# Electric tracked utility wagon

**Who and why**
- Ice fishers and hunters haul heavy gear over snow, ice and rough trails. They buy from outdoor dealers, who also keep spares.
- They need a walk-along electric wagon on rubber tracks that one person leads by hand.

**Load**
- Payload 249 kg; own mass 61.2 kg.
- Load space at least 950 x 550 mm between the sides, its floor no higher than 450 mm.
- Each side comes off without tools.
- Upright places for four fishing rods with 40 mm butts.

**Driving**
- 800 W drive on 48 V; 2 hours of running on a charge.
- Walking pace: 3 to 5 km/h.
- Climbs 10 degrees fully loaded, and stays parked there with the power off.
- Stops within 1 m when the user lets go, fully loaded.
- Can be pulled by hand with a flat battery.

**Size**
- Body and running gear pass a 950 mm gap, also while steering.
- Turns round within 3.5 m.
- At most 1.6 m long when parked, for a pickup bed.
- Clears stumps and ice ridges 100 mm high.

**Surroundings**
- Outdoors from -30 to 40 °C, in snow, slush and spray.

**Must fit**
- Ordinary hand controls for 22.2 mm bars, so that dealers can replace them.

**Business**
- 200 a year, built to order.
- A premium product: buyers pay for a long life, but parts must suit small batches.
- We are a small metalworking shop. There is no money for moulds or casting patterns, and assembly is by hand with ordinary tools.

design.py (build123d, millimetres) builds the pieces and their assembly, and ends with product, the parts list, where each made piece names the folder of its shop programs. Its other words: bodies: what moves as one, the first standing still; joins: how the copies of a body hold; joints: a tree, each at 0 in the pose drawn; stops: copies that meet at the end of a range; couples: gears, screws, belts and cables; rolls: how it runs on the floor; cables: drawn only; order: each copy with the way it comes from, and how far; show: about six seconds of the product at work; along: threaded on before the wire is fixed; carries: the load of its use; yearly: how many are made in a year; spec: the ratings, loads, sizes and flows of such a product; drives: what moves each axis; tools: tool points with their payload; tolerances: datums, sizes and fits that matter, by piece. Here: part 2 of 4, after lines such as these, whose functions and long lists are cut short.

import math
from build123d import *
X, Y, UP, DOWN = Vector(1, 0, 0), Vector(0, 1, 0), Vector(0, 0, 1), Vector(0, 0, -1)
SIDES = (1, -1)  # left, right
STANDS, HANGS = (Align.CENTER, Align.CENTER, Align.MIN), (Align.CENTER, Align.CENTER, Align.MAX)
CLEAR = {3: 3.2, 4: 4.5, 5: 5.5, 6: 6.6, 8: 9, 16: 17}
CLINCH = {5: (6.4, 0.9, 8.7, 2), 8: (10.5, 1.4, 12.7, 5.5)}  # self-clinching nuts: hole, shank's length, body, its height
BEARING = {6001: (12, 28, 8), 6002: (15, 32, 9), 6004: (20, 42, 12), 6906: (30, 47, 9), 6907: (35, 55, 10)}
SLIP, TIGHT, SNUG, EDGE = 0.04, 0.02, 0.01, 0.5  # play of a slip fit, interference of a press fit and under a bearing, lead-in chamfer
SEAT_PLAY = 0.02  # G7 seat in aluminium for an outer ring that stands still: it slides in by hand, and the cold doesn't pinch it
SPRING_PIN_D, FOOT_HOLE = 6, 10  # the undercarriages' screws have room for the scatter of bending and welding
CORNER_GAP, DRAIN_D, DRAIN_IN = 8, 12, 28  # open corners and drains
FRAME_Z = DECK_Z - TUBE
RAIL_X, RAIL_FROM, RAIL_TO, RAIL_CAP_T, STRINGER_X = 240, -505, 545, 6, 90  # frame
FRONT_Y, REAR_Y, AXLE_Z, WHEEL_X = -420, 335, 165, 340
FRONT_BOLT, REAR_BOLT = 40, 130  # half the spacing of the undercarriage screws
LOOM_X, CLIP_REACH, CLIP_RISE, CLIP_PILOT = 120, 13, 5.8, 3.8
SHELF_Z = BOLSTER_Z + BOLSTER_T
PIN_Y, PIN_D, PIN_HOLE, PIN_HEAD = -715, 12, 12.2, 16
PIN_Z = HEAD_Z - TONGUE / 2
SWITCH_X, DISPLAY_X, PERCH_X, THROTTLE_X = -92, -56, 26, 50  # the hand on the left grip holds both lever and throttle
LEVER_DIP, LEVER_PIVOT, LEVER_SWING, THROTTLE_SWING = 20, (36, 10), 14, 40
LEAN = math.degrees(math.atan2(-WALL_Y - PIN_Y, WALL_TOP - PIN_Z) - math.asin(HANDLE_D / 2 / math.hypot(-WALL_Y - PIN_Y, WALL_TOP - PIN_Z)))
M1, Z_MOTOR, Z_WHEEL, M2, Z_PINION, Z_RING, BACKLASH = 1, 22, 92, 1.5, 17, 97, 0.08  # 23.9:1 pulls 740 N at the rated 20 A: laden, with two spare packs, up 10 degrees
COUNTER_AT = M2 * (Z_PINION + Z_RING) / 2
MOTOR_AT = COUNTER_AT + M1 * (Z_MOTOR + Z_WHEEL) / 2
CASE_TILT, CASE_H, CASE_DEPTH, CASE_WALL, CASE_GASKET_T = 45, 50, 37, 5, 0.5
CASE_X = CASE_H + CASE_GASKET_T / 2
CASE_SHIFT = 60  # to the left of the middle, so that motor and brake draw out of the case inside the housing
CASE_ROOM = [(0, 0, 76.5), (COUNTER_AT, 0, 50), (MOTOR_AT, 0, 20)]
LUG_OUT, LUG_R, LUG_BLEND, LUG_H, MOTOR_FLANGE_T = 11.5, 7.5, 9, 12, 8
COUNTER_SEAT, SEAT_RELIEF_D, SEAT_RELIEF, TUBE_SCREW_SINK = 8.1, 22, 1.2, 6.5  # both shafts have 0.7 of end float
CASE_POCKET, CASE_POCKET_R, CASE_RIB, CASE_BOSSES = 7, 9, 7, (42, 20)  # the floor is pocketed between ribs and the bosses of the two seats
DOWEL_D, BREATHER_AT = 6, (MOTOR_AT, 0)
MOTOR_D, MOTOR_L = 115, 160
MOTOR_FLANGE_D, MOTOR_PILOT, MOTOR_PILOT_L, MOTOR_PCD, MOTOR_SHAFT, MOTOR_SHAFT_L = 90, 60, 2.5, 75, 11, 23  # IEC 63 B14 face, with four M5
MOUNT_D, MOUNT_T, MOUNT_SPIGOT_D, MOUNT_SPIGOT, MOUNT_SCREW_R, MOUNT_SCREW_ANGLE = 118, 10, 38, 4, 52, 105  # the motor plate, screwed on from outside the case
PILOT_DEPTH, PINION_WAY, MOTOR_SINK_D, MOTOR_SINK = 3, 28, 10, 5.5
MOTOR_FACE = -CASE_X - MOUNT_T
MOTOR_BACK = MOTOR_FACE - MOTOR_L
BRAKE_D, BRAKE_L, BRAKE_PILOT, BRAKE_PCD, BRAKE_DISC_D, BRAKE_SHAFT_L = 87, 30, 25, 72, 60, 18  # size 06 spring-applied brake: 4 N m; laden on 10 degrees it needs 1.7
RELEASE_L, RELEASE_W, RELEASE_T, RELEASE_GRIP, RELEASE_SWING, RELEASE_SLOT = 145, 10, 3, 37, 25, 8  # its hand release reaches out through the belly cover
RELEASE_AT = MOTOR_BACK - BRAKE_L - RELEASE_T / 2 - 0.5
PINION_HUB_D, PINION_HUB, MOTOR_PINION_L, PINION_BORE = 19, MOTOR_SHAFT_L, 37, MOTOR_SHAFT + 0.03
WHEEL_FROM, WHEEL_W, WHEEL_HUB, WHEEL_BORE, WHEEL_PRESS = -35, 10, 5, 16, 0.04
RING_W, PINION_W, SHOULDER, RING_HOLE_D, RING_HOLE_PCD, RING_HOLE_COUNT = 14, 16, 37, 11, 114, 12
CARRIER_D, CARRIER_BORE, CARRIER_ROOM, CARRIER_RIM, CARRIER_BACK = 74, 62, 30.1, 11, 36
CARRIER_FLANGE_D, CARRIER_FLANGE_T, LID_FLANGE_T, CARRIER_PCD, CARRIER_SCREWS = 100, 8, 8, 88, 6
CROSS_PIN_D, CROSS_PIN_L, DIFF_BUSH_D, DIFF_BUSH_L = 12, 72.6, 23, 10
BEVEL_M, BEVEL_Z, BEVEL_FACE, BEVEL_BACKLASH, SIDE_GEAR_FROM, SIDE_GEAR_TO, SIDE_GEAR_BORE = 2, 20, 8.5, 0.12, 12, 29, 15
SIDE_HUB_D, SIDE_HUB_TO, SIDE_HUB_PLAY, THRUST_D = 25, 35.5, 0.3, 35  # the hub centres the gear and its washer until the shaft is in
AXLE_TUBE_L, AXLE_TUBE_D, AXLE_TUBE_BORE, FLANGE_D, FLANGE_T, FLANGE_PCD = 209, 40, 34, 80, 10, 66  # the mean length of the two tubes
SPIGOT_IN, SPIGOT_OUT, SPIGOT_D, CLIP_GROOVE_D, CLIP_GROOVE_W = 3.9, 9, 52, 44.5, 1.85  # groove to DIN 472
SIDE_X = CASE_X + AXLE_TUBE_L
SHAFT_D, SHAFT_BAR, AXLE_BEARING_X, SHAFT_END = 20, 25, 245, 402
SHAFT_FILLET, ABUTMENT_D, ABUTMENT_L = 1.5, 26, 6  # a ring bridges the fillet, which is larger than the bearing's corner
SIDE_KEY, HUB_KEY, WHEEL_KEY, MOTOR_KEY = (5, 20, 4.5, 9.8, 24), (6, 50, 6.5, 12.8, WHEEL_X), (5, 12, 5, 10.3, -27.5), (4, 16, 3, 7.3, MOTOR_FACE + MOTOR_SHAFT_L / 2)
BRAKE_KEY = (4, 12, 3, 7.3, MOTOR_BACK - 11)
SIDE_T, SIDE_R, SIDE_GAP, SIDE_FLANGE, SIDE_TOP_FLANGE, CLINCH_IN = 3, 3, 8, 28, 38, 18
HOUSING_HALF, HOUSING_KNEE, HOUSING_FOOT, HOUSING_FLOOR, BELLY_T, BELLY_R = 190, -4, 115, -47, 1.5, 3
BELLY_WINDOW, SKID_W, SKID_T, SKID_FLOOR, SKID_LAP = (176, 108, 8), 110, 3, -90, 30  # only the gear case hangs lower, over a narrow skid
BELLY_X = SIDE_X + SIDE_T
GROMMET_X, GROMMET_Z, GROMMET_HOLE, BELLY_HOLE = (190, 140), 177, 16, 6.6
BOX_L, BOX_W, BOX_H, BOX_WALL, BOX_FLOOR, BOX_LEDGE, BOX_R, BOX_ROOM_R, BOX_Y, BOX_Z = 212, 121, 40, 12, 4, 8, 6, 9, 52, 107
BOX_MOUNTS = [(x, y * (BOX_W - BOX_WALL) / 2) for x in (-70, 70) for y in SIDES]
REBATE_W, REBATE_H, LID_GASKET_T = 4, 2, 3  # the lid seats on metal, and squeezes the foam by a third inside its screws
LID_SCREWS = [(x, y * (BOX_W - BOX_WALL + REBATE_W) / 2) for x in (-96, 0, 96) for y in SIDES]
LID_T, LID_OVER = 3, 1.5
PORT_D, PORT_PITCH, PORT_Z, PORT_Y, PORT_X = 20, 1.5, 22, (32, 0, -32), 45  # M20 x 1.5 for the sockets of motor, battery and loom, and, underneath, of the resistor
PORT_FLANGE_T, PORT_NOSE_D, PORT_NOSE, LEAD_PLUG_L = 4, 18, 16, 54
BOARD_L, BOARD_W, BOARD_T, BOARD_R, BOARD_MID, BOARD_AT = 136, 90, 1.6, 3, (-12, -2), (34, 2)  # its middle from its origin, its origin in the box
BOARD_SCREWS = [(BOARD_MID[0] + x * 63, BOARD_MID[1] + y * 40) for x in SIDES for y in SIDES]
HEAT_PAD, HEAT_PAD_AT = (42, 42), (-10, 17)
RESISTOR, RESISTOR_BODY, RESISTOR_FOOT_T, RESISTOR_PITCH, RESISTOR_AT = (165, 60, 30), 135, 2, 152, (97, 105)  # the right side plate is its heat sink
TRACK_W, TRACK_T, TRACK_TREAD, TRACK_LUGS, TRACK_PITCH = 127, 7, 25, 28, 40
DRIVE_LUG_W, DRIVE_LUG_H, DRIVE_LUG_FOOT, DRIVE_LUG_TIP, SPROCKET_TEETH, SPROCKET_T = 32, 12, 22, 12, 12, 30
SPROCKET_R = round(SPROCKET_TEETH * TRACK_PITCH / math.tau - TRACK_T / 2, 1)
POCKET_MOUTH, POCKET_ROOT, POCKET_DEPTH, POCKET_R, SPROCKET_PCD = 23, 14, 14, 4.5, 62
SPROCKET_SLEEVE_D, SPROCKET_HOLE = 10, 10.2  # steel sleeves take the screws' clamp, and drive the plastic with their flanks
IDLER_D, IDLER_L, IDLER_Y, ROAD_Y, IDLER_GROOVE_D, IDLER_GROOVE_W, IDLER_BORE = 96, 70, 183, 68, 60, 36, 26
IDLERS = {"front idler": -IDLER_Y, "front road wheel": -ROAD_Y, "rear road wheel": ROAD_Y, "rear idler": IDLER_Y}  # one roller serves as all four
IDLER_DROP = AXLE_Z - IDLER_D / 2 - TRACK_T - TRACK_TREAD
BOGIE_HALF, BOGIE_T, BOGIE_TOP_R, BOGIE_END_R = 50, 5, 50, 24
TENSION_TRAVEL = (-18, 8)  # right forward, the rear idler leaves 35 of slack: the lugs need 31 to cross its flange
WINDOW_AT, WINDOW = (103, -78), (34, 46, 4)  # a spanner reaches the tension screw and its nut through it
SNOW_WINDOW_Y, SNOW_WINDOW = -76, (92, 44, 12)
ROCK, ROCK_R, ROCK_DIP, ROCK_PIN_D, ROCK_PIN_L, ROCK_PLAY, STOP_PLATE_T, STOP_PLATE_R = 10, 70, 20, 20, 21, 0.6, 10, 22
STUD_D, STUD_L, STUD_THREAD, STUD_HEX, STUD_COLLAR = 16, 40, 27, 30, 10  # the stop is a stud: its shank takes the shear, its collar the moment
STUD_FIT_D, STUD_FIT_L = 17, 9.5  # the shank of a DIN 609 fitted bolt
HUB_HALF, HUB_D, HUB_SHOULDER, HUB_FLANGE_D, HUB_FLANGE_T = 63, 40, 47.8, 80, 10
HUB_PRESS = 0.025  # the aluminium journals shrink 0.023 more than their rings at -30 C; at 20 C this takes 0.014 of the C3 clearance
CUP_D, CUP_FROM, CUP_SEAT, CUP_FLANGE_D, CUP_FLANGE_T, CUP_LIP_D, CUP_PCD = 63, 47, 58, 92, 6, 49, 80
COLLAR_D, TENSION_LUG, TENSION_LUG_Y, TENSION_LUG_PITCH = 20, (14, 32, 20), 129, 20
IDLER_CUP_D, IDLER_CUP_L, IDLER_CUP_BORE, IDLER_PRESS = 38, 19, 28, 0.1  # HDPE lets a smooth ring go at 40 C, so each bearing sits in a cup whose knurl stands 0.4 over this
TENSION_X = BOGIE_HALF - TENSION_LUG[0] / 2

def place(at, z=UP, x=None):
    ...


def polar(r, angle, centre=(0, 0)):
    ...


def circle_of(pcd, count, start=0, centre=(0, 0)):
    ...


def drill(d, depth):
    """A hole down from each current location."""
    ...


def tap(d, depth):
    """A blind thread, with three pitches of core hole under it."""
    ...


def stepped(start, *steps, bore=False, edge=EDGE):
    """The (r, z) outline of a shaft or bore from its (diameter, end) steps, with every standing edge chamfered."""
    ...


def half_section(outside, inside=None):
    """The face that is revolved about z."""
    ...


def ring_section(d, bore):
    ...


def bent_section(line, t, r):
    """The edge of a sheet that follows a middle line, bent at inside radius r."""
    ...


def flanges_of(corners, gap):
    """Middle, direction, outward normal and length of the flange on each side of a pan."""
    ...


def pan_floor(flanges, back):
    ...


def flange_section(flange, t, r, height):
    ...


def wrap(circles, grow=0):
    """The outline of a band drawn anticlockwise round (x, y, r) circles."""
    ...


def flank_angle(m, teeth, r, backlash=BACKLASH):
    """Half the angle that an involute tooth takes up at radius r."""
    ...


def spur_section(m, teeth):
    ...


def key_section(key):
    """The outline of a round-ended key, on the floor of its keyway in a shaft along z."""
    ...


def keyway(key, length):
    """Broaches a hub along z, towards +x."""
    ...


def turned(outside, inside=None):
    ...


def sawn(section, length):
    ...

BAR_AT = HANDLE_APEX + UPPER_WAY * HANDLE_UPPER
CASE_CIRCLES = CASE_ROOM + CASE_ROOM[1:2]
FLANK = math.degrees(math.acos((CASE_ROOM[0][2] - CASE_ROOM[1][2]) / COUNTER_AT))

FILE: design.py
FLANK_ENDS = [polar(r + LUG_OUT, FLANK, (x, y)) for x, y, r in CASE_ROOM[:2]]
COUNTER_LUG = polar(CASE_ROOM[1][2] + LUG_OUT, 66, CASE_ROOM[1])
HALF_BOLTS = [polar(CASE_ROOM[0][2] + LUG_OUT, 160), polar(CASE_ROOM[0][2] + LUG_OUT, 105), tuple((a + b) / 2 for a, b in zip(*FLANK_ENDS)), COUNTER_LUG]
CASE_BOLTS = [(x, s * y) for s in SIDES for x, y in HALF_BOLTS] + [(MOTOR_AT + CASE_ROOM[2][2] + LUG_OUT, 0)]
CASE_DOWELS = [polar(CASE_ROOM[0][2] + LUG_OUT, s * 77) for s in SIDES]
CASE_SEATS = [(0, BEARING[6906][1] + SEAT_PLAY), (COUNTER_AT, BEARING[6001][1] + SEAT_PLAY)]
TUBE_SCREWS = circle_of(FLANGE_PCD, 4, CASE_TILT)
MOTOR_SCREWS, BRAKE_SCREWS = circle_of(MOTOR_PCD, 4, 45), circle_of(BRAKE_PCD, 3, 90)  # these and the plate's, about the motor's axis
MOUNT_SCREWS = [polar(MOUNT_SCREW_R, k * MOUNT_SCREW_ANGLE) for k in (-1, 0, 1)]
MOUNT_HOLES = [(MOTOR_AT + x, y) for x, y in MOUNT_SCREWS]  # all three lie outside the wall


def case_outline():
    """The wall with its screw lugs, blended for the cutter."""
    wall = wrap(CASE_CIRCLES, CASE_WALL)
    with BuildSketch() as outline:
        add(wall)
        for x, y in CASE_BOLTS + CASE_DOWELS:
            out = Vector(x, y) - wall.closest_points(Vertex(x, y, 0))[0]
            with Locations(Vector(x, y) - out / 2):
                SlotOverall(out.length + 2 * LUG_R, 2 * LUG_R, rotation=math.degrees(math.atan2(out.Y, out.X)))
        add(wrap(CASE_CIRCLES), mode=Mode.ADD)
        offset(amount=LUG_BLEND)
        offset(amount=-LUG_BLEND)
    return outline.sketch.face()


def motor_flange_outline():
    with BuildSketch() as outline:
        add(case_outline())
        add(wrap([(COUNTER_LUG[0], -COUNTER_LUG[1], LUG_R), (MOTOR_AT, 0, MOUNT_D / 2), (*COUNTER_LUG, LUG_R)]))
    return outline.sketch.face()


def case_pockets():
    """Four pockets in the room's floor, round the axle."""
    with BuildSketch() as pockets:
        add(wrap(CASE_CIRCLES, -1))
        for (x, _), r in zip(CASE_SEATS, CASE_BOSSES):
            with Locations((x, 0)):
                Circle(r, mode=Mode.SUBTRACT)
        for angle in (0, 90):
            Rectangle(2 * MOTOR_AT, CASE_RIB, rotation=angle, mode=Mode.SUBTRACT)
        with Locations((COUNTER_AT + CASE_POCKET_R, 0)):
            Rectangle(MOTOR_AT, MOTOR_AT, align=(Align.MIN, Align.CENTER), mode=Mode.SUBTRACT)
    return [face.outer_wire().offset_2d(-CASE_POCKET_R).offset_2d(CASE_POCKET_R) for face in pockets.faces()]


def case_seats(dowel_hole):
    """What both halves have: the room, the bearing seats, the axle tube's screws and the dowel holes."""
    extrude(wrap(CASE_CIRCLES), CASE_DEPTH, dir=DOWN, mode=Mode.SUBTRACT)
    for pocket in case_pockets():
        extrude(Pos(0, 0, -CASE_DEPTH) * Face(pocket), CASE_POCKET, dir=DOWN, mode=Mode.SUBTRACT)
    for x, d in CASE_SEATS:
        depth = COUNTER_SEAT if x else CASE_H - CASE_DEPTH
        revolve(Pos(x, 0, -CASE_DEPTH) * half_section([(d / 2, -depth), (d / 2, -EDGE), (d / 2 + EDGE, 0)]), Axis((x, 0, 0), UP), mode=Mode.SUBTRACT)
    with Locations((COUNTER_AT, 0, -CASE_DEPTH)):
        drill(SEAT_RELIEF_D, COUNTER_SEAT + SEAT_RELIEF)
    with Locations(*[(x, y, -CASE_DEPTH) for x, y in TUBE_SCREWS]):
        drill(CLEAR[6], CASE_H - CASE_DEPTH)
        drill(11, TUBE_SCREW_SINK)
    with Locations(*CASE_DOWELS):
        drill(dowel_hole, LUG_H)


CASE_THREAD = 15


def make_gear_case():
    with BuildPart() as case:
        extrude(case_outline(), CASE_H, dir=DOWN)
        extrude(Pos(0, 0, -CASE_H) * motor_flange_outline(), MOTOR_FLANGE_T, dir=UP)
        case_seats(DOWEL_D)
        revolve(Pos(MOTOR_AT, 0, -CASE_H) * half_section([(MOUNT_SPIGOT_D / 2 + EDGE, 0), (MOUNT_SPIGOT_D / 2, EDGE), (MOUNT_SPIGOT_D / 2, CASE_H - CASE_DEPTH)]), Axis((MOTOR_AT, 0, 0), UP), mode=Mode.SUBTRACT)
        with Locations(*[(x, y, MOTOR_FLANGE_T - CASE_H) for x, y in MOUNT_HOLES]):
            drill(CLEAR[6], MOTOR_FLANGE_T)
        with Locations(*CASE_BOLTS):
            tap(6, CASE_THREAD)
    return case.part


def make_gear_cover():
    with BuildPart() as cover:
        extrude(wrap(CASE_CIRCLES, CASE_WALL), CASE_H, dir=DOWN)
        extrude(case_outline(), LUG_H, dir=DOWN)
        case_seats(DOWEL_D + SLIP)
        with Locations(*CASE_BOLTS):
            drill(CLEAR[6], LUG_H)
        with Locations((*BREATHER_AT, -CASE_DEPTH)):
            drill(8, CASE_H - CASE_DEPTH)
    return cover.part


def make_case_gasket():
    with BuildPart() as gasket:
        extrude(case_outline(), CASE_GASKET_T, dir=UP)
        extrude(wrap(CASE_CIRCLES), CASE_GASKET_T, dir=UP, mode=Mode.SUBTRACT)
        with Locations(*[(x, y, CASE_GASKET_T) for x, y in CASE_BOLTS + CASE_DOWELS]):
            drill(CLEAR[6], CASE_GASKET_T)
    return gasket.part


def make_breather():
    with BuildPart() as breather:
        with BuildSketch():
            RegularPolygon(6, 6, major_radius=False)
        extrude(amount=5)
        Cylinder(4.5, 11, align=STANDS)
        Cylinder(4, 8, align=HANGS)
    return breather.part


GREASE_IN, GREASE_FROM = 54, 10


def make_gear_grease():
    """The fill of one case half, as it lies beside the ring gear"""
    with BuildPart() as grease:
        extrude(ring_section(2 * CASE_ROOM[0][2], 2 * GREASE_IN), CASE_DEPTH - GREASE_FROM)
        split(bisect_by=Plane(origin=(0, 0, 0), z_dir=(*polar(1, 90 + CASE_TILT), 0)))
    return grease.part


# ---------------------------------------------------------------- motor and gears: z along the axle, 0 in the middle of the case
ARMATURE_D, ARMATURE_FROM, ARMATURE_TO, MOTOR_THREAD = 76, MOTOR_FACE - 120, MOTOR_FACE - 25, 14
MOTOR_LEAD, BRAKE_LEAD, LEAD_OUTLET = polar(51, 180 + CASE_TILT), polar(26, 180 - CASE_TILT), 5
MOTOR_PLATE = stepped(-MOUNT_T, (MOUNT_D, 0), (MOUNT_SPIGOT_D - SLIP, MOUNT_SPIGOT)), stepped(-MOUNT_T, (MOTOR_PILOT, PILOT_DEPTH - MOUNT_T), (PINION_WAY, MOUNT_SPIGOT), bore=True)


def make_motor_plate():
    """Stays on the motor, and comes off the case with it."""
    with BuildPart() as plate:
        revolve(half_section(*MOTOR_PLATE), Axis.Z)
        with Locations(*MOTOR_SCREWS):
            drill(CLEAR[5], MOUNT_T)
            drill(MOTOR_SINK_D, MOTOR_SINK)
        with Locations(*MOUNT_SCREWS):
            drill(6, MOUNT_T)
    return plate.part


def make_motor():
    face, back = MOTOR_FACE, MOTOR_BACK
    with BuildPart() as motor:
        revolve(half_section(stepped(back - MOTOR_PILOT_L, (BRAKE_PILOT - SLIP, back), (MOTOR_D, back + 36), (MOTOR_D - 3, face - 24), (MOTOR_D, face - 6), (MOTOR_FLANGE_D, face), (MOTOR_PILOT - SLIP, face + MOTOR_PILOT_L)),
                             [(7, back - MOTOR_PILOT_L), (7, back + 5), (7.55, back + 5), (7.55, back + 16), (ARMATURE_D / 2 + 0.6, back + 16), (ARMATURE_D / 2 + 0.6, face - 18), (7.55, face - 18),
                              (7.55, face - 1), (25, face - 1), (25, face + MOTOR_PILOT_L)]), Axis.Z)
        with Locations(*[place((0, s * (MOTOR_D / 2 - 2), back + 24), Y * s) for s in SIDES]):  # brush caps
            Cylinder(10, 6, align=STANDS)
        with Locations((*MOTOR_LEAD, back)):  # lead outlet
            Cylinder(5.5, LEAD_OUTLET, align=HANGS)
        with Locations(*[(x, y, face) for x, y in MOTOR_SCREWS]):
            drill(5, MOTOR_THREAD)
        with Locations(*[place((x, y, back), DOWN) for x, y in BRAKE_SCREWS]):
            drill(4, MOTOR_THREAD)
    return motor.part


def make_motor_rotor():
    face, back = MOTOR_FACE, MOTOR_BACK
    with BuildPart() as rotor:
        revolve(half_section(stepped(back - BRAKE_SHAFT_L, (MOTOR_SHAFT, back + 5.2), (15, back + 16.2), (36, ARMATURE_FROM), (ARMATURE_D, ARMATURE_TO), (20, face - 18.2), (15, face), (MOTOR_SHAFT, face + MOTOR_SHAFT_L))), Axis.Z)
        for key in (MOTOR_KEY, BRAKE_KEY):
            extrude(key_section(key), key[0])
    return rotor.part


def make_brake():
    """Friction flange, armature, springs and magnet as one"""
    back, end = MOTOR_BACK, MOTOR_BACK - BRAKE_L
    with BuildPart() as brake:
        revolve(half_section(stepped(end - RELEASE_T - 5, (36, end - RELEASE_T - 1), (24, end), (BRAKE_D, back))), Axis.Z)
        revolve(half_section(stepped(back - BRAKE_SHAFT_L - 2, (BRAKE_PILOT, back - 10.1), (BRAKE_DISC_D + 2, back - 2.9), (BRAKE_PILOT, back), bore=True, edge=0.3)), Axis.Z, mode=Mode.SUBTRACT)
        with Locations(*[(x, y, back) for x, y in BRAKE_SCREWS]):
            drill(CLEAR[4], BRAKE_L)
        with Locations((*BRAKE_LEAD, end)):  # lead outlet
            Cylinder(4, LEAD_OUTLET, align=HANGS)
    return brake.part


def make_brake_disc():
    back = MOTOR_BACK
    with BuildPart() as disc:
        revolve(half_section(stepped(back - BRAKE_SHAFT_L, (PINION_HUB_D, back - 10), (BRAKE_DISC_D, back - 3)), stepped(back - BRAKE_SHAFT_L, (PINION_BORE, back - 3), bore=True)), Axis.Z)
        keyway(BRAKE_KEY, BRAKE_SHAFT_L - back)
    return disc.part


def make_brake_release():
    """Lifted, it rides up a ramp in the brake, holds the armature off and latches; its switch then locks out the drive."""
    with BuildPart() as lever:
        with BuildSketch():
            Circle(18)
            Rectangle(RELEASE_L - RELEASE_GRIP, RELEASE_W, align=(Align.MIN, Align.CENTER))
            Circle(12.1, mode=Mode.SUBTRACT)
        extrude(amount=RELEASE_T / 2, both=True)
        with BuildSketch(), Locations((RELEASE_L - RELEASE_GRIP / 2 - 1, 0)):
            RectangleRounded(RELEASE_GRIP + 2, RELEASE_W + 4, 4)
        extrude(amount=RELEASE_T / 2 + 2, both=True)
    return lever.part


def gear_edges(bore, start, end):
    """The bore of a gear, with its lead-ins."""
    revolve(half_section(stepped(start, (bore, end), bore=True)), Axis.Z, mode=Mode.SUBTRACT)


def make_motor_pinion():
    with BuildPart() as pinion:
        extrude(Pos(0, 0, PINION_HUB) * spur_section(M1, Z_MOTOR), MOTOR_PINION_L - PINION_HUB, dir=UP)
        Cylinder(PINION_HUB_D / 2, PINION_HUB, align=STANDS)
        gear_edges(PINION_BORE, 0, MOTOR_PINION_L)
        keyway(MOTOR_KEY, MOTOR_PINION_L)
    return pinion.part


WHEEL_HUB_D = 28


def make_first_wheel():
    with BuildPart() as wheel:
        extrude(Rot(0, 0, 180 / Z_WHEEL) * spur_section(M1, Z_WHEEL), WHEEL_W, dir=UP)  # a gap faces the motor pinion's tooth
        Cylinder(WHEEL_HUB_D / 2, WHEEL_W + WHEEL_HUB, align=STANDS)
        gear_edges(WHEEL_BORE, 0, WHEEL_HUB + WHEEL_W)
        keyway(WHEEL_KEY, WHEEL_HUB + WHEEL_W)
    return wheel.part


WHEEL_TO, COUNTER_END, COUNTER_BODY, CENTRE_HOLE = WHEEL_FROM + WHEEL_HUB + WHEEL_W, SHOULDER + BEARING[6001][2], 21, 3
COUNTERSHAFT_STEPS = [(BEARING[6001][0] + SNUG, -SHOULDER), (WHEEL_BORE + WHEEL_PRESS, WHEEL_TO), (COUNTER_BODY, SHOULDER - 4), (WHEEL_BORE, SHOULDER), (BEARING[6001][0] + SNUG, COUNTER_END)]


def centre_hole():
    """At each current location, to grind between."""
    Cone(0, CENTRE_HOLE / 2, CENTRE_HOLE / 2 / math.tan(math.radians(30)), align=HANGS, mode=Mode.SUBTRACT)


def make_countershaft():
    with BuildPart() as shaft:
        revolve(half_section(stepped(-COUNTER_END, *COUNTERSHAFT_STEPS)), Axis.Z)
        extrude(spur_section(M2, Z_PINION), PINION_W / 2, both=True)
        extrude(key_section(WHEEL_KEY), WHEEL_KEY[0], mode=Mode.SUBTRACT)
        with Locations(*[place((0, 0, s * COUNTER_END), UP * s) for s in SIDES]):
            centre_hole()
    return shaft.part


RING_SCREWS, RING_HOLES = circle_of(CARRIER_PCD, CARRIER_SCREWS, 180 / CARRIER_SCREWS), circle_of(RING_HOLE_PCD, RING_HOLE_COUNT, 180 / RING_HOLE_COUNT)


def make_ring_gear():
    with BuildPart() as gear:
        extrude(spur_section(M2, Z_RING), RING_W / 2, both=True)
        gear_edges(CARRIER_D, -RING_W / 2, RING_W / 2)
        with Locations(*[(x, y, RING_W / 2) for x, y in RING_SCREWS]):
            drill(CLEAR[6], RING_W)
        with Locations(*[(x, y, RING_W / 2) for x, y in RING_HOLES]):
            drill(RING_HOLE_D, RING_W)
    return gear.part


# Carrier and lid are both drawn with their journal towards +z
CARRIER_END = SHOULDER + BEARING[6906][2]
CARRIER_TAIL = [(CARRIER_D, CARRIER_BACK), (34, SHOULDER), (BEARING[6906][0] + SNUG, CARRIER_END)]
CARRIER_INSIDE = [(CARRIER_BORE, CARRIER_ROOM), (SIDE_HUB_D + SIDE_HUB_PLAY, CARRIER_END - DIFF_BUSH_L), (DIFF_BUSH_D, CARRIER_END)]
CARRIER = stepped(-CARRIER_RIM, (CARRIER_D - SLIP, RING_W / 2), (CARRIER_FLANGE_D, RING_W / 2 + CARRIER_FLANGE_T), *CARRIER_TAIL), stepped(-CARRIER_RIM, *CARRIER_INSIDE, bore=True)
CARRIER_LID = stepped(RING_W / 2, (CARRIER_FLANGE_D, RING_W / 2 + LID_FLANGE_T), *CARRIER_TAIL), stepped(RING_W / 2, (CARRIER_D, CARRIER_RIM + 0.5), *CARRIER_INSIDE, bore=True)
CROSS_PIN = stepped(-CROSS_PIN_L / 2, (CROSS_PIN_D - TIGHT, CROSS_PIN_L / 2))


def make_carrier():
    with BuildPart() as carrier:
        revolve(half_section(*CARRIER), Axis.Z)
        with Locations(place((CARRIER_D / 2, 0, 0), X)):
            drill(CROSS_PIN_D, CARRIER_D)
        with Locations(*[(x, y, RING_W / 2 + CARRIER_FLANGE_T) for x, y in RING_SCREWS]):
            drill(6, CARRIER_FLANGE_T)
    return carrier.part


def make_carrier_lid():
    with BuildPart() as lid:
        revolve(half_section(*CARRIER_LID), Axis.Z)
        with Locations(*[(x, y, RING_W / 2 + LID_FLANGE_T) for x, y in RING_SCREWS]):
            drill(CLEAR[6], LID_FLANGE_T)
    return lid.part


def make_cross_pin():
    return turned(CROSS_PIN)


BEVEL_CONE = BEVEL_M * BEVEL_Z / math.sqrt(2)
BEVEL_INNER = 1 - BEVEL_FACE / BEVEL_CONE
BEVEL_ROOT = ((BEVEL_CONE - 1.25 * BEVEL_M) / math.sqrt(2), (BEVEL_CONE + 1.25 * BEVEL_M) / math.sqrt(2))


def bevel_teeth():
    """The teeth of a mitre gear whose cones meet at the origin."""
    heights, sections = [BEVEL_M * h for h in (-1.5, -0.85, -0.3, 0.3, 1)], []
    flank = [(h, (BEVEL_CONE + h) * math.radians(flank_angle(BEVEL_M, 2 * BEVEL_CONE / BEVEL_M, BEVEL_CONE + h, BEVEL_BACKLASH)) - 0.04) for h in heights]
    for size in (1, BEVEL_INNER):
        plane = Plane(Vector(1, 0, 1).normalized() * BEVEL_CONE * size, x_dir=(1, 0, -1), z_dir=(1, 0, 1))
        sections.append(plane * Wire.make_polygon([(h * size, s * w * size) for s in SIDES for h, w in flank[::s]]))
    with PolarLocations(0, BEVEL_Z):
        add(Solid.make_loft(sections, ruled=True))


def make_side_gear():
    toe, heel = ([v * size for v in BEVEL_ROOT] for size in (BEVEL_INNER - 0.01, 1.01))
    with BuildPart() as gear:
        revolve(half_section([(11, SIDE_GEAR_FROM), (11, toe[1]), tuple(toe), tuple(heel), *stepped(23, (THRUST_D, SIDE_GEAR_TO), (SIDE_HUB_D, SIDE_HUB_TO))[1:]]), Axis.Z)
        bevel_teeth()
        gear_edges(SIDE_GEAR_BORE, SIDE_GEAR_FROM, SIDE_HUB_TO)
        keyway(SIDE_KEY, SIDE_HUB_TO)
    return gear.part


def make_spider_gear():
    toe, heel = ([v * size for v in BEVEL_ROOT] for size in (BEVEL_INNER - 0.01, 1.01))
    back, bore = CARRIER_BORE / 2 - 0.05, CROSS_PIN_D / 2 + 0.02
    with BuildPart() as gear:
        with BuildSketch(Plane.XZ):
            with BuildLine():
                Polyline((bore, math.sqrt(back**2 - bore**2)), (bore, toe[1]), tuple(toe), tuple(heel), polar(back, 58))
                RadiusArc(polar(back, 58), (bore, math.sqrt(back**2 - bore**2)), -back)
            make_face()
        revolve(axis=Axis.Z)
        bevel_teeth()
    return gear.part


# ---------------------------------------------------------------- rear axle: z outward from the middle of the wagon
AXLE_CLIP_X, AXLE_END, AXLE_SEAT_D, SIDE_SCREW_START = AXLE_BEARING_X + BEARING[6004][2], SIDE_X + SPIGOT_OUT, BEARING[6004][1] + SEAT_PLAY, 45
SHAFT_SHOULDER, END_THREAD = AXLE_BEARING_X - ABUTMENT_L, 20


def tube_outlines(shift):
    """Outside and inside of the axle tube on the side to which the case is shifted by so much."""
    face = CASE_X + shift
    outside = stepped(face - SPIGOT_IN, (CASE_SEATS[0][1] - SLIP, face), (FLANGE_D, face + FLANGE_T), (AXLE_TUBE_D, AXLE_BEARING_X - 9), (SPIGOT_D, SIDE_X - FLANGE_T), (FLANGE_D, SIDE_X), (SPIGOT_D, AXLE_END))
    return outside, stepped(face - SPIGOT_IN, (41, face - 2), (AXLE_TUBE_BORE, AXLE_BEARING_X - 1.5), (36, AXLE_BEARING_X), (AXLE_SEAT_D, AXLE_END), bore=True)


def tube_threads(shift):
    return [(x, y, CASE_X + shift + FLANGE_T) for x, y in TUBE_SCREWS] + [(x, y, SIDE_X) for x, y in circle_of(FLANGE_PCD, 4, SIDE_SCREW_START - CASE_TILT)]


def make_tube(shift):
    with BuildPart() as tube:
        revolve(half_section(*tube_outlines(shift)), Axis.Z)
        with Locations((0, 0, AXLE_CLIP_X + CLIP_GROOVE_W)):
            drill(CLIP_GROOVE_D, CLIP_GROOVE_W)
        with Locations(*tube_threads(shift)):
            drill(6, FLANGE_T)
    return tube.part


def make_axle_tube():
    return make_tube(CASE_SHIFT)


def make_long_axle_tube():
    return make_tube(-CASE_SHIFT)


def shaft_steps(shift):
    """Where a half shaft starts; then its seats for side gear and bush, its body, and its seats for bearing and hub."""
    return (SIDE_GEAR_FROM + shift, (SIDE_GEAR_BORE - SLIP, SIDE_HUB_TO + 1 + shift), (SHAFT_D - SLIP, CASE_X + 2 + shift), (SHAFT_BAR, SHAFT_SHOULDER),
            (SHAFT_D + SNUG, AXLE_CLIP_X), (SHAFT_D - SLIP, SHAFT_END))


def shaft_outline(start, gear, bush, body, seat, hub):
    """The shoulder that carries the abutment ring keeps its whole face."""
    return [*stepped(start, gear, bush, body)[:-2], (body[0] / 2, body[1]), (seat[0] / 2, body[1]), *stepped(body[1], seat, hub)[2:]]


def shaft_keys(shift):
    return (*SIDE_KEY[:-1], SIDE_KEY[-1] + shift), HUB_KEY


def make_shaft(shift):
    with BuildPart() as shaft:
        revolve(half_section(shaft_outline(*shaft_steps(shift))), Axis.Z)
        fillet(shaft.edges().filter_by(GeomType.CIRCLE).filter_by_position(Axis.Z, SHAFT_SHOULDER - EDGE, SHAFT_SHOULDER + EDGE).sort_by(SortBy.RADIUS)[0], SHAFT_FILLET)
        for key in shaft_keys(shift):
            extrude(key_section(key), key[0], mode=Mode.SUBTRACT)
        with Locations((0, 0, SHAFT_END)):
            tap(8, END_THREAD)
        with Locations(place((0, 0, SIDE_GEAR_FROM + shift), DOWN)):
            centre_hole()
    return shaft.part


def make_half_shaft():
    return make_shaft(CASE_SHIFT)


def make_long_half_shaft():
    return make_shaft(-CASE_SHIFT)


ABUTMENT_RING = (stepped(SHAFT_SHOULDER, (ABUTMENT_D, AXLE_BEARING_X), edge=0.3),
                 stepped(SHAFT_SHOULDER, (SHAFT_D + 0.1, AXLE_BEARING_X), bore=True, edge=SHAFT_FILLET)[:2] + stepped(SHAFT_SHOULDER, (SHAFT_D + 0.1, AXLE_BEARING_X), bore=True, edge=0.3)[2:])


def make_abutment_ring():
    return turned(*ABUTMENT_RING)


SHAFT_SPACER = stepped(AXLE_CLIP_X, (SHAFT_BAR, WHEEL_X - HUB_HALF)), stepped(AXLE_CLIP_X, (SHAFT_D + 0.1, WHEEL_X - HUB_HALF), bore=True, edge=0.3)


def make_shaft_spacer():
    return turned(*SHAFT_SPACER)


def make_key(key):
    with BuildPart() as piece:
        extrude(key_section(key), key[0])
    return piece.part


def make_retaining_ring():
    with BuildPart() as ring:
        extrude(ring_section(CLIP_GROOVE_D, 37), 1.75)
        Box(30, 6, 4, align=(Align.MIN, Align.CENTER, Align.CENTER), mode=Mode.SUBTRACT)
    return ring.part


def make_lip_seal():
    outside, shaft = (AXLE_SEAT_D + 0.2) / 2, SHAFT_BAR / 2
    return turned([(outside, 0), (outside, 7)], [(outside - 1.5, 0), (outside - 1.5, 5.5), (shaft + 2, 5.5), (shaft + 2, 1.5), (shaft, 1.5), (shaft, 7)])


# ---------------------------------------------------------------- rear housing: x along the wagon, y up from the axle, z inward
HOUSING_TOP = FRAME_Z - AXLE_Z
HOUSING_CORNERS = [(-HOUSING_HALF, HOUSING_TOP), (-HOUSING_HALF, HOUSING_KNEE), (-HOUSING_FOOT, HOUSING_FLOOR), (HOUSING_FOOT, HOUSING_FLOOR), (HOUSING_HALF, HOUSING_KNEE), (HOUSING_HALF, HOUSING_TOP)]
SIDE_FLANGES = flanges_of(HOUSING_CORNERS, SIDE_GAP)  # the belly cover lies on five; the last lies under the frame rail
SIDE_HEIGHTS = [SIDE_FLANGE] * 5 + [SIDE_TOP_FLANGE]
SIDE_SCREWS, ROCK_AT = circle_of(FLANGE_PCD, 4, SIDE_SCREW_START), polar(ROCK_R, -ROCK_DIP)
AXLE_HOLES = [(0, 0, SPIGOT_D + 0.3)] + [(x, y, CLEAR[6]) for x, y in SIDE_SCREWS]
RESISTOR_SCREWS = [(RESISTOR_AT[0] + s * RESISTOR_PITCH / 2, RESISTOR_AT[1]) for s in SIDES]
SIDE_HOLES = AXLE_HOLES + [(*ROCK_AT, STUD_FIT_D + 0.3)] + [(-BOX_Y - x, BOX_Z + y, CLEAR[4]) for x, y in BOX_MOUNTS] + [(x, y, CLEAR[5]) for x, y in RESISTOR_SCREWS]
BELLY_NUTS = [place(mid + UP * CLINCH_IN, out) for mid, _, out, _ in SIDE_FLANGES[:5]]

DECK_NUTS = [place((s * REAR_BOLT, HOUSING_TOP, BELLY_X - RAIL_X), Y) for s in SIDES]


def make_side_plate():
    with BuildPart() as plate:
        extrude(pan_floor(SIDE_FLANGES, SIDE_R + SIDE_T), SIDE_T, dir=UP)
        for flange, height in zip(SIDE_FLANGES, SIDE_HEIGHTS):
            extrude(flange_section(flange, SIDE_T, SIDE_R, height), flange[3] / 2, both=True)
        for x, y, d in SIDE_HOLES:
            with Locations((x, y, SIDE_T)):
                drill(d, SIDE_T)
        with Locations(*BELLY_NUTS):
            drill(CLINCH[5][0], SIDE_T)
        with Locations(*DECK_NUTS):
            drill(CLINCH[8][0], SIDE_T)
    return plate.part


def make_stop_plate():
    """Carries the track's stop pin from the axle tube's flange."""
    with BuildPart() as plate:
        extrude(wrap([(0, 0, FLANGE_D / 2 + 5), (*ROCK_AT, STOP_PLATE_R)]), STOP_PLATE_T, dir=UP)
        for x, y, d in AXLE_HOLES + [(*ROCK_AT, STUD_FIT_D)]:
            with Locations((x, y, STOP_PLATE_T)):
                drill(d, STOP_PLATE_T)
    return plate.part


def belly_line():
    """The middle of the cover's sheet, which lies on the side plates' flanges and ends 1 under the frame."""
    outs = [out for _, _, out, _ in SIDE_FLANGES[:5]]
    line = [Vector(corner) + (a + b) * (BELLY_T / 2 / (1 + a.dot(b))) for corner, a, b in zip(HOUSING_CORNERS, outs[:1] + outs, outs + outs[-1:])]
    return [(p.X, min(p.Y, HOUSING_TOP - 1)) for p in line]


BELLY_DRAIN_X = 150


def make_belly_cover():
    with BuildPart() as cover:
        extrude(bent_section(belly_line(), BELLY_T, BELLY_R), BELLY_X, both=True)
        with Locations(*[place(mid + out * BELLY_T + UP * s * (BELLY_X - CLINCH_IN), out) for mid, _, out, _ in SIDE_FLANGES[:5] for s in SIDES]):
            drill(BELLY_HOLE, BELLY_T)
        with BuildSketch(*[Plane((-HOUSING_HALF, HOUSING_TOP, z), x_dir=Y, z_dir=-X) for z in GROMMET_X]):  # open at the top: the cover drops, the cables stay
            SlotCenterToCenter(2 * (HOUSING_TOP - GROMMET_Z), GROMMET_HOLE)
        extrude(amount=BELLY_T, mode=Mode.SUBTRACT)
        with BuildSketch(Plane((-HOUSING_HALF, HOUSING_TOP, CASE_SHIFT + RELEASE_AT), x_dir=Y, z_dir=-X)):  # for the brake's release lever
            SlotCenterToCenter(2 * (HOUSING_TOP - MOTOR_AT * math.sin(math.radians(CASE_TILT)) + RELEASE_W / 2 + 1), RELEASE_SLOT)
        extrude(amount=BELLY_T, mode=Mode.SUBTRACT)
        with Locations(*[place((0, HOUSING_FLOOR, s * BELLY_DRAIN_X), Y) for s in SIDES]):
            drill(DRAIN_D, BELLY_T)
        with BuildSketch(Plane((0, HOUSING_FLOOR, CASE_SHIFT), x_dir=X, z_dir=Y)):
            RectangleRounded(*BELLY_WINDOW)
        extrude(amount=-BELLY_T, mode=Mode.SUBTRACT)
    return cover.part


def make_skid():
    """Lies on the cover's two slopes, and carries them on under the gear case."""
    _, slope, out, _ = SIDE_FLANGES[1]
    foot = Vector(HOUSING_CORNERS[2]) + out * (BELLY_T + SKID_T / 2)
    half = [foot - slope * SKID_LAP, foot + slope * (SKID_FLOOR - SKID_T / 2 - foot.Y) / slope.Y]
    with BuildPart() as skid:
        extrude(bent_section([(s * p.X, p.Y) for s in SIDES for p in half[::s]], SKID_T, BELLY_R), SKID_W / 2, both=True)
    return skid.part


def make_grommet():
    return turned(stepped(-2, (18.5, 0), (GROMMET_HOLE, BELLY_T), (22, BELLY_T + 2), edge=0), stepped(-2, (10, BELLY_T + 2), edge=0))


STUD_CORNERS = STUD_HEX / math.cos(math.radians(30))
TRACK_STOP = stepped(-STUD_L, (STUD_D, 0), edge=1.5)[:2] + [(STUD_D / 2, -STUD_FIT_L), ((STUD_FIT_D - SLIP) / 2, EDGE - STUD_FIT_L), ((STUD_FIT_D - SLIP) / 2, 0)]
TRACK_STOP += [(STUD_HEX / 2, 0), (STUD_CORNERS / 2, 1), (STUD_CORNERS / 2, STUD_COLLAR - 1), (STUD_HEX / 2, STUD_COLLAR)]
TRACK_STOP += [(ROCK_PIN_D / 2, STUD_COLLAR)] + stepped(0, (ROCK_PIN_D, ROCK_PIN_L))[2:]


def make_track_stop():
    with BuildPart() as stud:
        revolve(half_section(TRACK_STOP), Axis.Z)
        with BuildSketch(Plane.XY.offset(-STUD_L)):
            RegularPolygon(STUD_HEX / 2, 6, major_radius=False)
        extrude(amount=STUD_L + ROCK_PIN_L, mode=Mode.INTERSECT)
    return stud.part


def make_braking_resistor():
    length, width, height = RESISTOR
    with BuildPart() as resistor:
        Box(RESISTOR_BODY, width, height, align=STANDS)
        chamfer(resistor.edges().filter_by(Axis.X).group_by(Axis.Z)[-1], 4)
        Box(length, width - 16, RESISTOR_FOOT_T, align=STANDS)
        with Locations((0, 0, RESISTOR_FOOT_T)), GridLocations(RESISTOR_PITCH, 0, 2, 1):
            drill(CLEAR[5], RESISTOR_FOOT_T)
    return resistor.part


# ---------------------------------------------------------------- controller
BOX_ROOM = (BOX_L - 2 * BOX_WALL, BOX_W - 2 * BOX_WALL)
BOARD_HOLES = [(BOARD_AT[0] + x, BOARD_AT[1] + y) for x, y in BOARD_SCREWS]
LEDGE, LEDGE_R, BOX_THREAD, BOARD_THREAD = 6, 6.5, 11, 5.2
BOX_PORTS = [((-BOX_L / 2, y, PORT_Z), -X) for y in PORT_Y] + [((PORT_X, BOX_W / 2, PORT_Z), Y)]


def box_room(grow=0):
    with BuildSketch() as room:
        RectangleRounded(*[size + 2 * grow for size in BOX_ROOM], BOX_ROOM_R + grow)
    return room.sketch.face()


def box_well():
    """The room under the board, between the four ledges that carry it."""
    (near, side), far = min(BOARD_HOLES), max(BOARD_HOLES)[0]
    with BuildSketch() as well:
        RectangleRounded(BOX_ROOM[0], 2 * (-side - LEDGE), LEDGE_R)
        for x0, x1, r in ((-BOX_ROOM[0] / 2, near - LEDGE, BOX_ROOM_R), (near + LEDGE, far - LEDGE, LEDGE_R)):
            with Locations(((x0 + x1) / 2, 0)):
                RectangleRounded(x1 - x0, BOX_ROOM[1], r)
    return well.sketch.face()


def make_controller_box():
    with BuildPart() as box:
        with BuildSketch():
            RectangleRounded(BOX_L, BOX_W, BOX_R)
        extrude(amount=BOX_H)
        extrude(Pos(0, 0, BOX_LEDGE) * box_room(), BOX_H, dir=UP, mode=Mode.SUBTRACT)
        extrude(Pos(0, 0, BOX_H) * box_room(REBATE_W), REBATE_H, dir=DOWN, mode=Mode.SUBTRACT)
        extrude(Pos(0, 0, BOX_FLOOR) * box_well(), BOX_LEDGE - BOX_FLOOR, dir=UP, mode=Mode.SUBTRACT)
        with Locations(*[(x, y, BOX_H) for x, y in LID_SCREWS], *[place((x, y, 0), DOWN) for x, y in BOX_MOUNTS]):
            tap(4, BOX_THREAD)
        with Locations(*[(x, y, BOX_LEDGE) for x, y in BOARD_HOLES]):
            tap(3, BOARD_THREAD)
        with Locations(*[place(at, out) for at, out in BOX_PORTS]):
            drill(PORT_D, BOX_WALL + 1)
    return box.part


def make_box_lid():
    with BuildPart() as lid:
        with BuildSketch():
            RectangleRounded(BOX_L + 2 * LID_OVER, BOX_W + 2 * LID_OVER, BOX_R + LID_OVER)
            with Locations(*LID_SCREWS):
                Circle(CLEAR[4] / 2, mode=Mode.SUBTRACT)
        extrude(amount=LID_T)
    return lid.part


def make_lid_gasket():
    with BuildPart() as gasket:
        extrude(box_room(REBATE_W - 0.2), LID_GASKET_T, dir=UP)
        extrude(box_room(), LID_GASKET_T, dir=UP, mode=Mode.SUBTRACT)
    return gasket.part


def make_controller_board():
    with BuildPart() as board:
        with BuildSketch():
            with Locations(BOARD_MID):
                RectangleRounded(BOARD_L, BOARD_W, BOARD_R)
            with Locations(*BOARD_SCREWS):
                Circle(CLEAR[3] / 2, mode=Mode.SUBTRACT)
        extrude(amount=BOARD_T)
    return board.part


def make_thermal_pad():
    with BuildPart() as pad:
        Box(*HEAT_PAD, BOX_LEDGE - BOX_FLOOR + 0.5, align=STANDS)  # squeezed 0.5 by the board
    return pad.part


# ---------------------------------------------------------------- tracks: x to the rear, y up from the axle, z across
def track_wheels(top, end):
    return [(0, 0, top), (-IDLER_Y, -IDLER_DROP, end), (IDLER_Y, -IDLER_DROP, end)]


def make_track_belt():
    wheels = track_wheels(SPROCKET_R, IDLER_D / 2)
    cords = wrap(wheels, TRACK_T / 2).outer_wire()
    top = cords.param_at_point((0, SPROCKET_R + TRACK_T / 2, 0))
    spots = [(top + k / TRACK_LUGS) % 1 for k in range(TRACK_LUGS)]
    stations = [Location(Plane(cords @ u, x_dir=(cords % u).cross(UP), z_dir=UP)) for u in spots]
    with BuildPart() as belt:
        with BuildSketch():
            add(wrap(wheels, TRACK_T))
            add(wrap(wheels), mode=Mode.SUBTRACT)
            with Locations(*stations):  # tread ribs
                Polygon((0, -7), (TRACK_T / 2 + TRACK_TREAD, -3.5), (TRACK_T / 2 + TRACK_TREAD, 3.5), (0, 7), align=None)
        extrude(amount=TRACK_W / 2, both=True)
        with BuildSketch(), Locations(*stations):  # drive lugs
            Polygon((0, DRIVE_LUG_FOOT / 2), (-TRACK_T / 2 - DRIVE_LUG_H, DRIVE_LUG_TIP / 2), (-TRACK_T / 2 - DRIVE_LUG_H, -DRIVE_LUG_TIP / 2), (0, -DRIVE_LUG_FOOT / 2), align=None)
        extrude(amount=DRIVE_LUG_W / 2, both=True)
    return belt.part


SPROCKET_SCREWS = circle_of(SPROCKET_PCD, 4)


def make_sprocket():
    with BuildSketch() as pocket:
        Polygon((SPROCKET_R - POCKET_DEPTH, -POCKET_ROOT / 2), (SPROCKET_R, -POCKET_MOUTH / 2), (SPROCKET_R, POCKET_MOUTH / 2), (SPROCKET_R - POCKET_DEPTH, POCKET_ROOT / 2), align=None)
        fillet(pocket.vertices().group_by(Axis.X)[0], POCKET_R)
    with BuildPart() as sprocket:
        with BuildSketch():
            Circle(SPROCKET_R)
            Circle(HUB_D / 2 + 0.05, mode=Mode.SUBTRACT)
            with PolarLocations(0, SPROCKET_TEETH):
                add(pocket.sketch, mode=Mode.SUBTRACT)
            with Locations(*SPROCKET_SCREWS):
                Circle(SPROCKET_HOLE / 2, mode=Mode.SUBTRACT)
        extrude(amount=SPROCKET_T)
    return sprocket.part


HUB_FLANGE_AT, HUB_SCREWS = -SPROCKET_T / 2, circle_of(SPROCKET_PCD, 4, CASE_TILT)
TRACK_HUB = (stepped(-HUB_HALF, (BEARING[6907][0] + HUB_PRESS, -HUB_SHOULDER), (HUB_D, HUB_FLANGE_AT - HUB_FLANGE_T), (HUB_FLANGE_D, HUB_FLANGE_AT), (HUB_D, HUB_SHOULDER), (BEARING[6907][0] + HUB_PRESS, HUB_HALF)),
             stepped(-HUB_HALF, (SHAFT_D, HUB_HALF), bore=True))


def make_track_hub():
    with BuildPart() as hub:
        revolve(half_section(*TRACK_HUB), Axis.Z)
        keyway(HUB_KEY, HUB_HALF)
        with Locations(*[(x, y, HUB_FLANGE_AT) for x, y in HUB_SCREWS]):
            drill(6, HUB_FLANGE_T)
    return hub.part


HUB_CAP_D, HUB_CAP_T = 58, 4  # keeps the track unit on, and snow off its outer bearing


def make_hub_cap():
    return sawn(ring_section(HUB_CAP_D, 8.4), HUB_CAP_T)


CUP_SCREWS, CUP_FACE = circle_of(CUP_PCD, 3, 90), BOGIE_HALF + BOGIE_T
BEARING_CUP = stepped(CUP_FROM, (CUP_D, CUP_FACE), (CUP_FLANGE_D, CUP_FACE + CUP_FLANGE_T)), stepped(CUP_FROM, (BEARING[6907][1] + SEAT_PLAY, CUP_SEAT), (CUP_LIP_D, CUP_FACE + CUP_FLANGE_T), bore=True)


def make_bearing_cup():
    with BuildPart() as cup:
        revolve(half_section(*BEARING_CUP), Axis.Z)
        with Locations(*[(x, y, CUP_FACE + CUP_FLANGE_T) for x, y in CUP_SCREWS]):
            drill(CLEAR[5], CUP_FLANGE_T)
    return cup.part


LUG_SCREWS = [(TENSION_LUG_Y, s * TENSION_LUG_PITCH / 2 - IDLER_DROP) for s in SIDES]


def make_track_plate():
    sweep_angle = ROCK - math.degrees(ROCK_PLAY / ROCK_R)
    with BuildPart() as plate:
        with BuildSketch():
            add(wrap(track_wheels(BOGIE_TOP_R, BOGIE_END_R)))
            Circle(CUP_D / 2 + 0.1, mode=Mode.SUBTRACT)
            with Locations(*CUP_SCREWS, *LUG_SCREWS):
                Circle(CLEAR[5] / 2, mode=Mode.SUBTRACT)
            with Locations(*[(y, -IDLER_DROP) for y in IDLERS.values() if y != IDLER_Y]):
                Circle(8.4 / 2, mode=Mode.SUBTRACT)
            with Locations((IDLER_Y + sum(TENSION_TRAVEL) / 2, -IDLER_DROP)):
                SlotCenterToCenter(TENSION_TRAVEL[1] - TENSION_TRAVEL[0], 8.4, mode=Mode.SUBTRACT)
            with Locations(*[(s * WINDOW_AT[0], WINDOW_AT[1]) for s in SIDES]):
                RectangleRounded(*WINDOW, mode=Mode.SUBTRACT)
            with Locations((0, SNOW_WINDOW_Y)):  # lets out the snow that the sprocket throws off
                RectangleRounded(*SNOW_WINDOW, mode=Mode.SUBTRACT)
            for middle in (-ROCK_DIP, 180 + ROCK_DIP):  # the stop pin lies before the axle on the left, behind it on the right
                SlotArc(Edge.make_three_point_arc(*(polar(ROCK_R, middle + s * sweep_angle) for s in (-1, 0, 1))), ROCK_PIN_D + 2 * ROCK_PLAY, mode=Mode.SUBTRACT)
        extrude(amount=BOGIE_T)
    return plate.part


LUG_THREADS = [(TENSION_LUG[0] / 2, s * TENSION_LUG_PITCH / 2, TENSION_LUG[2] / 2) for s in SIDES]


def make_tension_lug():
    with BuildPart() as lug:
        Box(*TENSION_LUG, align=STANDS)
        with Locations((0, 0, TENSION_LUG[2])):
            drill(6, TENSION_LUG[2])
        with Locations(*[place(at, X) for at in LUG_THREADS]):
            drill(5, TENSION_LUG[0])
    return lug.part


IDLER_SEAT, IDLER_SEAT_D, IDLER_THREAD = IDLER_L / 2 - BEARING[6002][2], IDLER_CUP_D - IDLER_PRESS, 16
IDLER_CUP_AT = IDLER_L / 2 - IDLER_CUP_L
IDLER_INSIDE = stepped(-IDLER_L / 2, (IDLER_SEAT_D, -IDLER_CUP_AT), (IDLER_BORE, IDLER_CUP_AT), (IDLER_SEAT_D, IDLER_L / 2), bore=True)
IDLER_CUP = stepped(IDLER_CUP_AT, (IDLER_CUP_D, IDLER_L / 2)), stepped(IDLER_CUP_AT, (IDLER_CUP_BORE, IDLER_SEAT), (BEARING[6002][1] - TIGHT, IDLER_L / 2), bore=True)
IDLER_OUTSIDE = stepped(-IDLER_L / 2, (IDLER_D, IDLER_L / 2), edge=2)
IDLER_AXLE = stepped(-BOGIE_HALF + 0.3, (BEARING[6002][0] - TIGHT, -IDLER_SEAT), (19, IDLER_SEAT), (BEARING[6002][0] - TIGHT, BOGIE_HALF - 0.3))
IDLER_COLLAR = stepped(IDLER_L / 2, (COLLAR_D, BOGIE_HALF), edge=0.3), stepped(IDLER_L / 2, (BEARING[6002][0] + 0.1, BOGIE_HALF), bore=True, edge=0.3)


def make_idler():
    with BuildPart() as idler:
        revolve(half_section(IDLER_OUTSIDE, IDLER_INSIDE), Axis.Z)
        extrude(ring_section(IDLER_D + 2, IDLER_GROOVE_D), IDLER_GROOVE_W / 2, both=True, mode=Mode.SUBTRACT)
    return idler.part


def make_idler_cup():
    return turned(*IDLER_CUP)


def make_idler_axle():
    with BuildPart() as axle:
        revolve(half_section(IDLER_AXLE), Axis.Z)
        with Locations(*[place((0, 0, s * IDLER_AXLE[-1][1]), UP * s) for s in SIDES]):
            tap(8, IDLER_THREAD)
    return axle.part


def make_idler_collar():
    return turned(*IDLER_COLLAR)


# ---------------------------------------------------------------- standard parts
HEX = {5: 8, 6: 10, 8: 13, 16: 24}


def make_button_screw(d, length):
    head, height = {4: (7.6, 2.2), 4.8: (9.5, 3.5), 5: (9.5, 2.75), 6: (10.5, 3.3), 8: (14, 4.4)}[d]
    with BuildPart() as screw:
        with BuildSketch(Plane.XZ):
            with BuildLine():
                Polyline((0.2 * head, height), (0, height), (0, -length), (d / 2, -length), (d / 2, 0), (head / 2, 0), (head / 2, 0.15 * height))
                ThreePointArc((head / 2, 0.15 * height), (0.37 * head, 0.68 * height), (0.2 * head, height))
            make_face()
        revolve(axis=Axis.Z)
        with BuildSketch(Plane.XY.offset(height)):
            RegularPolygon(0.31 * d, 6, major_radius=False)
        extrude(amount=-0.6 * height, mode=Mode.SUBTRACT)
    return screw.part


def make_cap_screw(d, length):
    with BuildPart() as screw:
        Cylinder({3: 5.5, 4: 7, 5: 8.5, 6: 10}[d] / 2, d, align=STANDS)
        Cylinder(d / 2, length, align=HANGS)
        with BuildSketch(Plane.XY.offset(d)):
            RegularPolygon(0.41 * d, 6, major_radius=False)
        extrude(amount=-0.55 * d, mode=Mode.SUBTRACT)
    return screw.part


def make_hex_bolt(d, length):
    with BuildPart() as bolt:
        with BuildSketch():
            RegularPolygon(HEX[d] / 2, 6, major_radius=False)
        extrude(amount={6: 4, 8: 5.3, 16: 10}[d])
        Cylinder(d / 2, length, align=HANGS)
    return bolt.part


def make_nut(d, nylon=True):
    height, total = {5: (4.7, 6.2), 6: (5.2, 7), 8: (6.8, 9.2), 16: (14.8, 19.6)}[d]
    with BuildPart() as nut:
        with BuildSketch():
            RegularPolygon(HEX[d] / 2, 6, major_radius=False)
        extrude(amount=height)
        if nylon:
            with Locations((0, 0, height)):
                Cone(0.47 * HEX[d], 0.4 * HEX[d], total - height, align=STANDS)
        Cylinder(d / 2, total, align=STANDS, mode=Mode.SUBTRACT)
    return nut.part


def make_ring(bore, d, length):
    return sawn(ring_section(d, bore), length)


def make_spring_pin(length):
    """As it sits in its hole, with its slit shut."""
    return turned(stepped(-length / 2, (SPRING_PIN_D, length / 2), edge=0.4), stepped(-length / 2, (SPRING_PIN_D - 2.4, length / 2), edge=0))


def make_bearing(number):
    """The inner ring with its raceway, and the outer ring with balls and seals."""
    bore, d, width = BEARING[number]
    land = (bore + 0.32 * (d - bore)) / 2
    race = [(land, 0), (land, 0.3 * width), (land - 0.1 * width, 0.4 * width), (land - 0.1 * width, 0.6 * width), (land, 0.7 * width), (land, width)]
    return turned(race, stepped(0, (bore, width), bore=True, edge=0.3)), turned(stepped(0, (d, width), edge=0.3), [(r + 0.05, z) for r, z in race])


def make_clinch_nut(d):
    hole, shank, body, height = CLINCH[d]
    return turned(stepped(-shank, (hole, 0), (body, height), edge=0), stepped(-shank, (d, height), edge=0))


def make_panel_socket():
    """Its flange seals on the wall; the plug's ring screws on its nose."""
    with BuildPart() as socket:
        revolve(half_section(stepped(-BOX_WALL, (PORT_D, PORT_FLANGE_T), (PORT_NOSE_D, PORT_NOSE))), Axis.Z)
        with BuildSketch():
            RegularPolygon(12, 6, major_radius=False)
        extrude(amount=PORT_FLANGE_T)
    return socket.part


def make_lead_plug():
    ring = PORT_FLANGE_T + 1
    return turned([(12.5, ring), (12.5, 22), (10.5, 22), (10.5, 42), (6, LEAD_PLUG_L)], [(PORT_NOSE_D / 2, ring), (PORT_NOSE_D / 2, PORT_NOSE), (0, PORT_NOSE), (0, LEAD_PLUG_L)])


CLIP_T = 1.2


def make_loom_clip():
    """A P-clip: its screw at the origin, the cable along y."""
    with BuildPart() as clip:
        with BuildSketch(Plane.XZ):
            with Locations((CLIP_REACH, CLIP_RISE)):
                Circle(CLIP_RISE)
            with Locations((-6, 0)):
                Rectangle(CLIP_REACH + 6, CLIP_T, align=Align.MIN)
            with Locations((CLIP_REACH, CLIP_RISE)):
                Circle(CLIP_RISE - CLIP_T, mode=Mode.SUBTRACT)
        extrude(amount=6, both=True)
        Cylinder(2.6, 10, mode=Mode.SUBTRACT)
    return clip.part


LOOM_PLUG_SIZE, MOTOR_PLUG_SIZE = (7, 60), (10, 80)  # radius, length


def plug_ends(r, length):
    return [(r + 9, y, r + 2.5) for y in (-15, length - 15)]


def make_inline_plug(r, length):
    """Plug and socket, mated; the socket has a foot like a clip's."""
    start, middle = plug_ends(r, length)[0], length / 2
    with BuildPart() as plug:
        with Locations(place(start, Y)):
            add(turned([(r - 2, 0), (r, 8), (r, middle), (r + 2, middle), (r + 2, middle + 14), (r, middle + 14), (r, length - 8), (r - 2, length)]))
        with Locations((-6, 0, 0)):
            Box(start[0] + 8, 12, CLIP_T, align=(Align.MIN, Align.CENTER, Align.MIN))
        with Locations((start[0], 0, 0)):
            Box(8, 12, 6, align=STANDS)
        Cylinder(2.6, 10, mode=Mode.SUBTRACT)
    return plug.part


# ---------------------------------------------------------------- where things stand
def lift(at, z):
    return Vector(at[0], at[1], z) if isinstance(at, tuple) else at + UP * z


KING = Pos(0, FRONT_Y, 0)
SHELF = KING * Pos(0, 0, SHELF_Z)
HANDLE = Pos(0, PIN_Y, PIN_Z) * Rot(-LEAN, 0, 0)
BAR = place((HANDLE * Pos(BAR_AT)).position, X, Y)
LEVER = BAR * Pos(0, 0, PERCH_X) * Rot(0, 0, 180 + LEVER_DIP)
FRONT_AXLE = {s: place((0, FRONT_Y, AXLE_Z), X * s, UP) for s in SIDES}
REAR = Vector(0, REAR_Y, AXLE_Z)
CASE_WAY = Vector(0, -math.cos(math.radians(CASE_TILT)), math.sin(math.radians(CASE_TILT)))
SHAFT = {s: place(REAR, X * s, CASE_WAY) for s in SIDES}
HALF = {s: Pos(CASE_SHIFT, 0, 0) * SHAFT[s] for s in SIDES}  # as SHAFT, from the middle of the gear case
CASE, FLIP = HALF[1], Rot(180, 0, 0)
COUNTER, MOTOR = CASE * Pos(COUNTER_AT, 0, 0), CASE * Pos(MOTOR_AT, 0, 0)
RELEASE = MOTOR * Pos(0, 0, RELEASE_AT) * Rot(0, 0, CASE_TILT)
SIDE = {s: place(REAR + X * s * BELLY_X, X * -s, Y * -s) for s in SIDES}
BELLY = place(REAR, X, Y)
BOX = place(REAR + Vector(SIDE_X, BOX_Y, BOX_Z), -X, Y)
BOARD = BOX * Pos(*BOARD_AT, BOX_LEDGE)
TRACK = {s: place(REAR + X * s * WHEEL_X, X, Y) for s in SIDES}
SPROCKET = {s: place(REAR + X * s * (WHEEL_X + HUB_FLANGE_AT), X * s, UP) for s in SIDES}
CHEEKS = [place(REAR + X * s * WHEEL_X, X * e, Y * e) for s in SIDES for e in SIDES]  # z out through each track plate
IDLER_AT = [REAR + Vector(s * WHEEL_X, y, -IDLER_DROP) for s in SIDES for y in IDLERS.values()]
IDLER_ENDS = [place(at, X * e) for at in IDLER_AT for e in SIDES]
TENSIONERS = [place(REAR + Vector(s * WHEEL_X + e * TENSION_X, 0, -IDLER_DROP), -Y, X) for s in SIDES for e in SIDES]
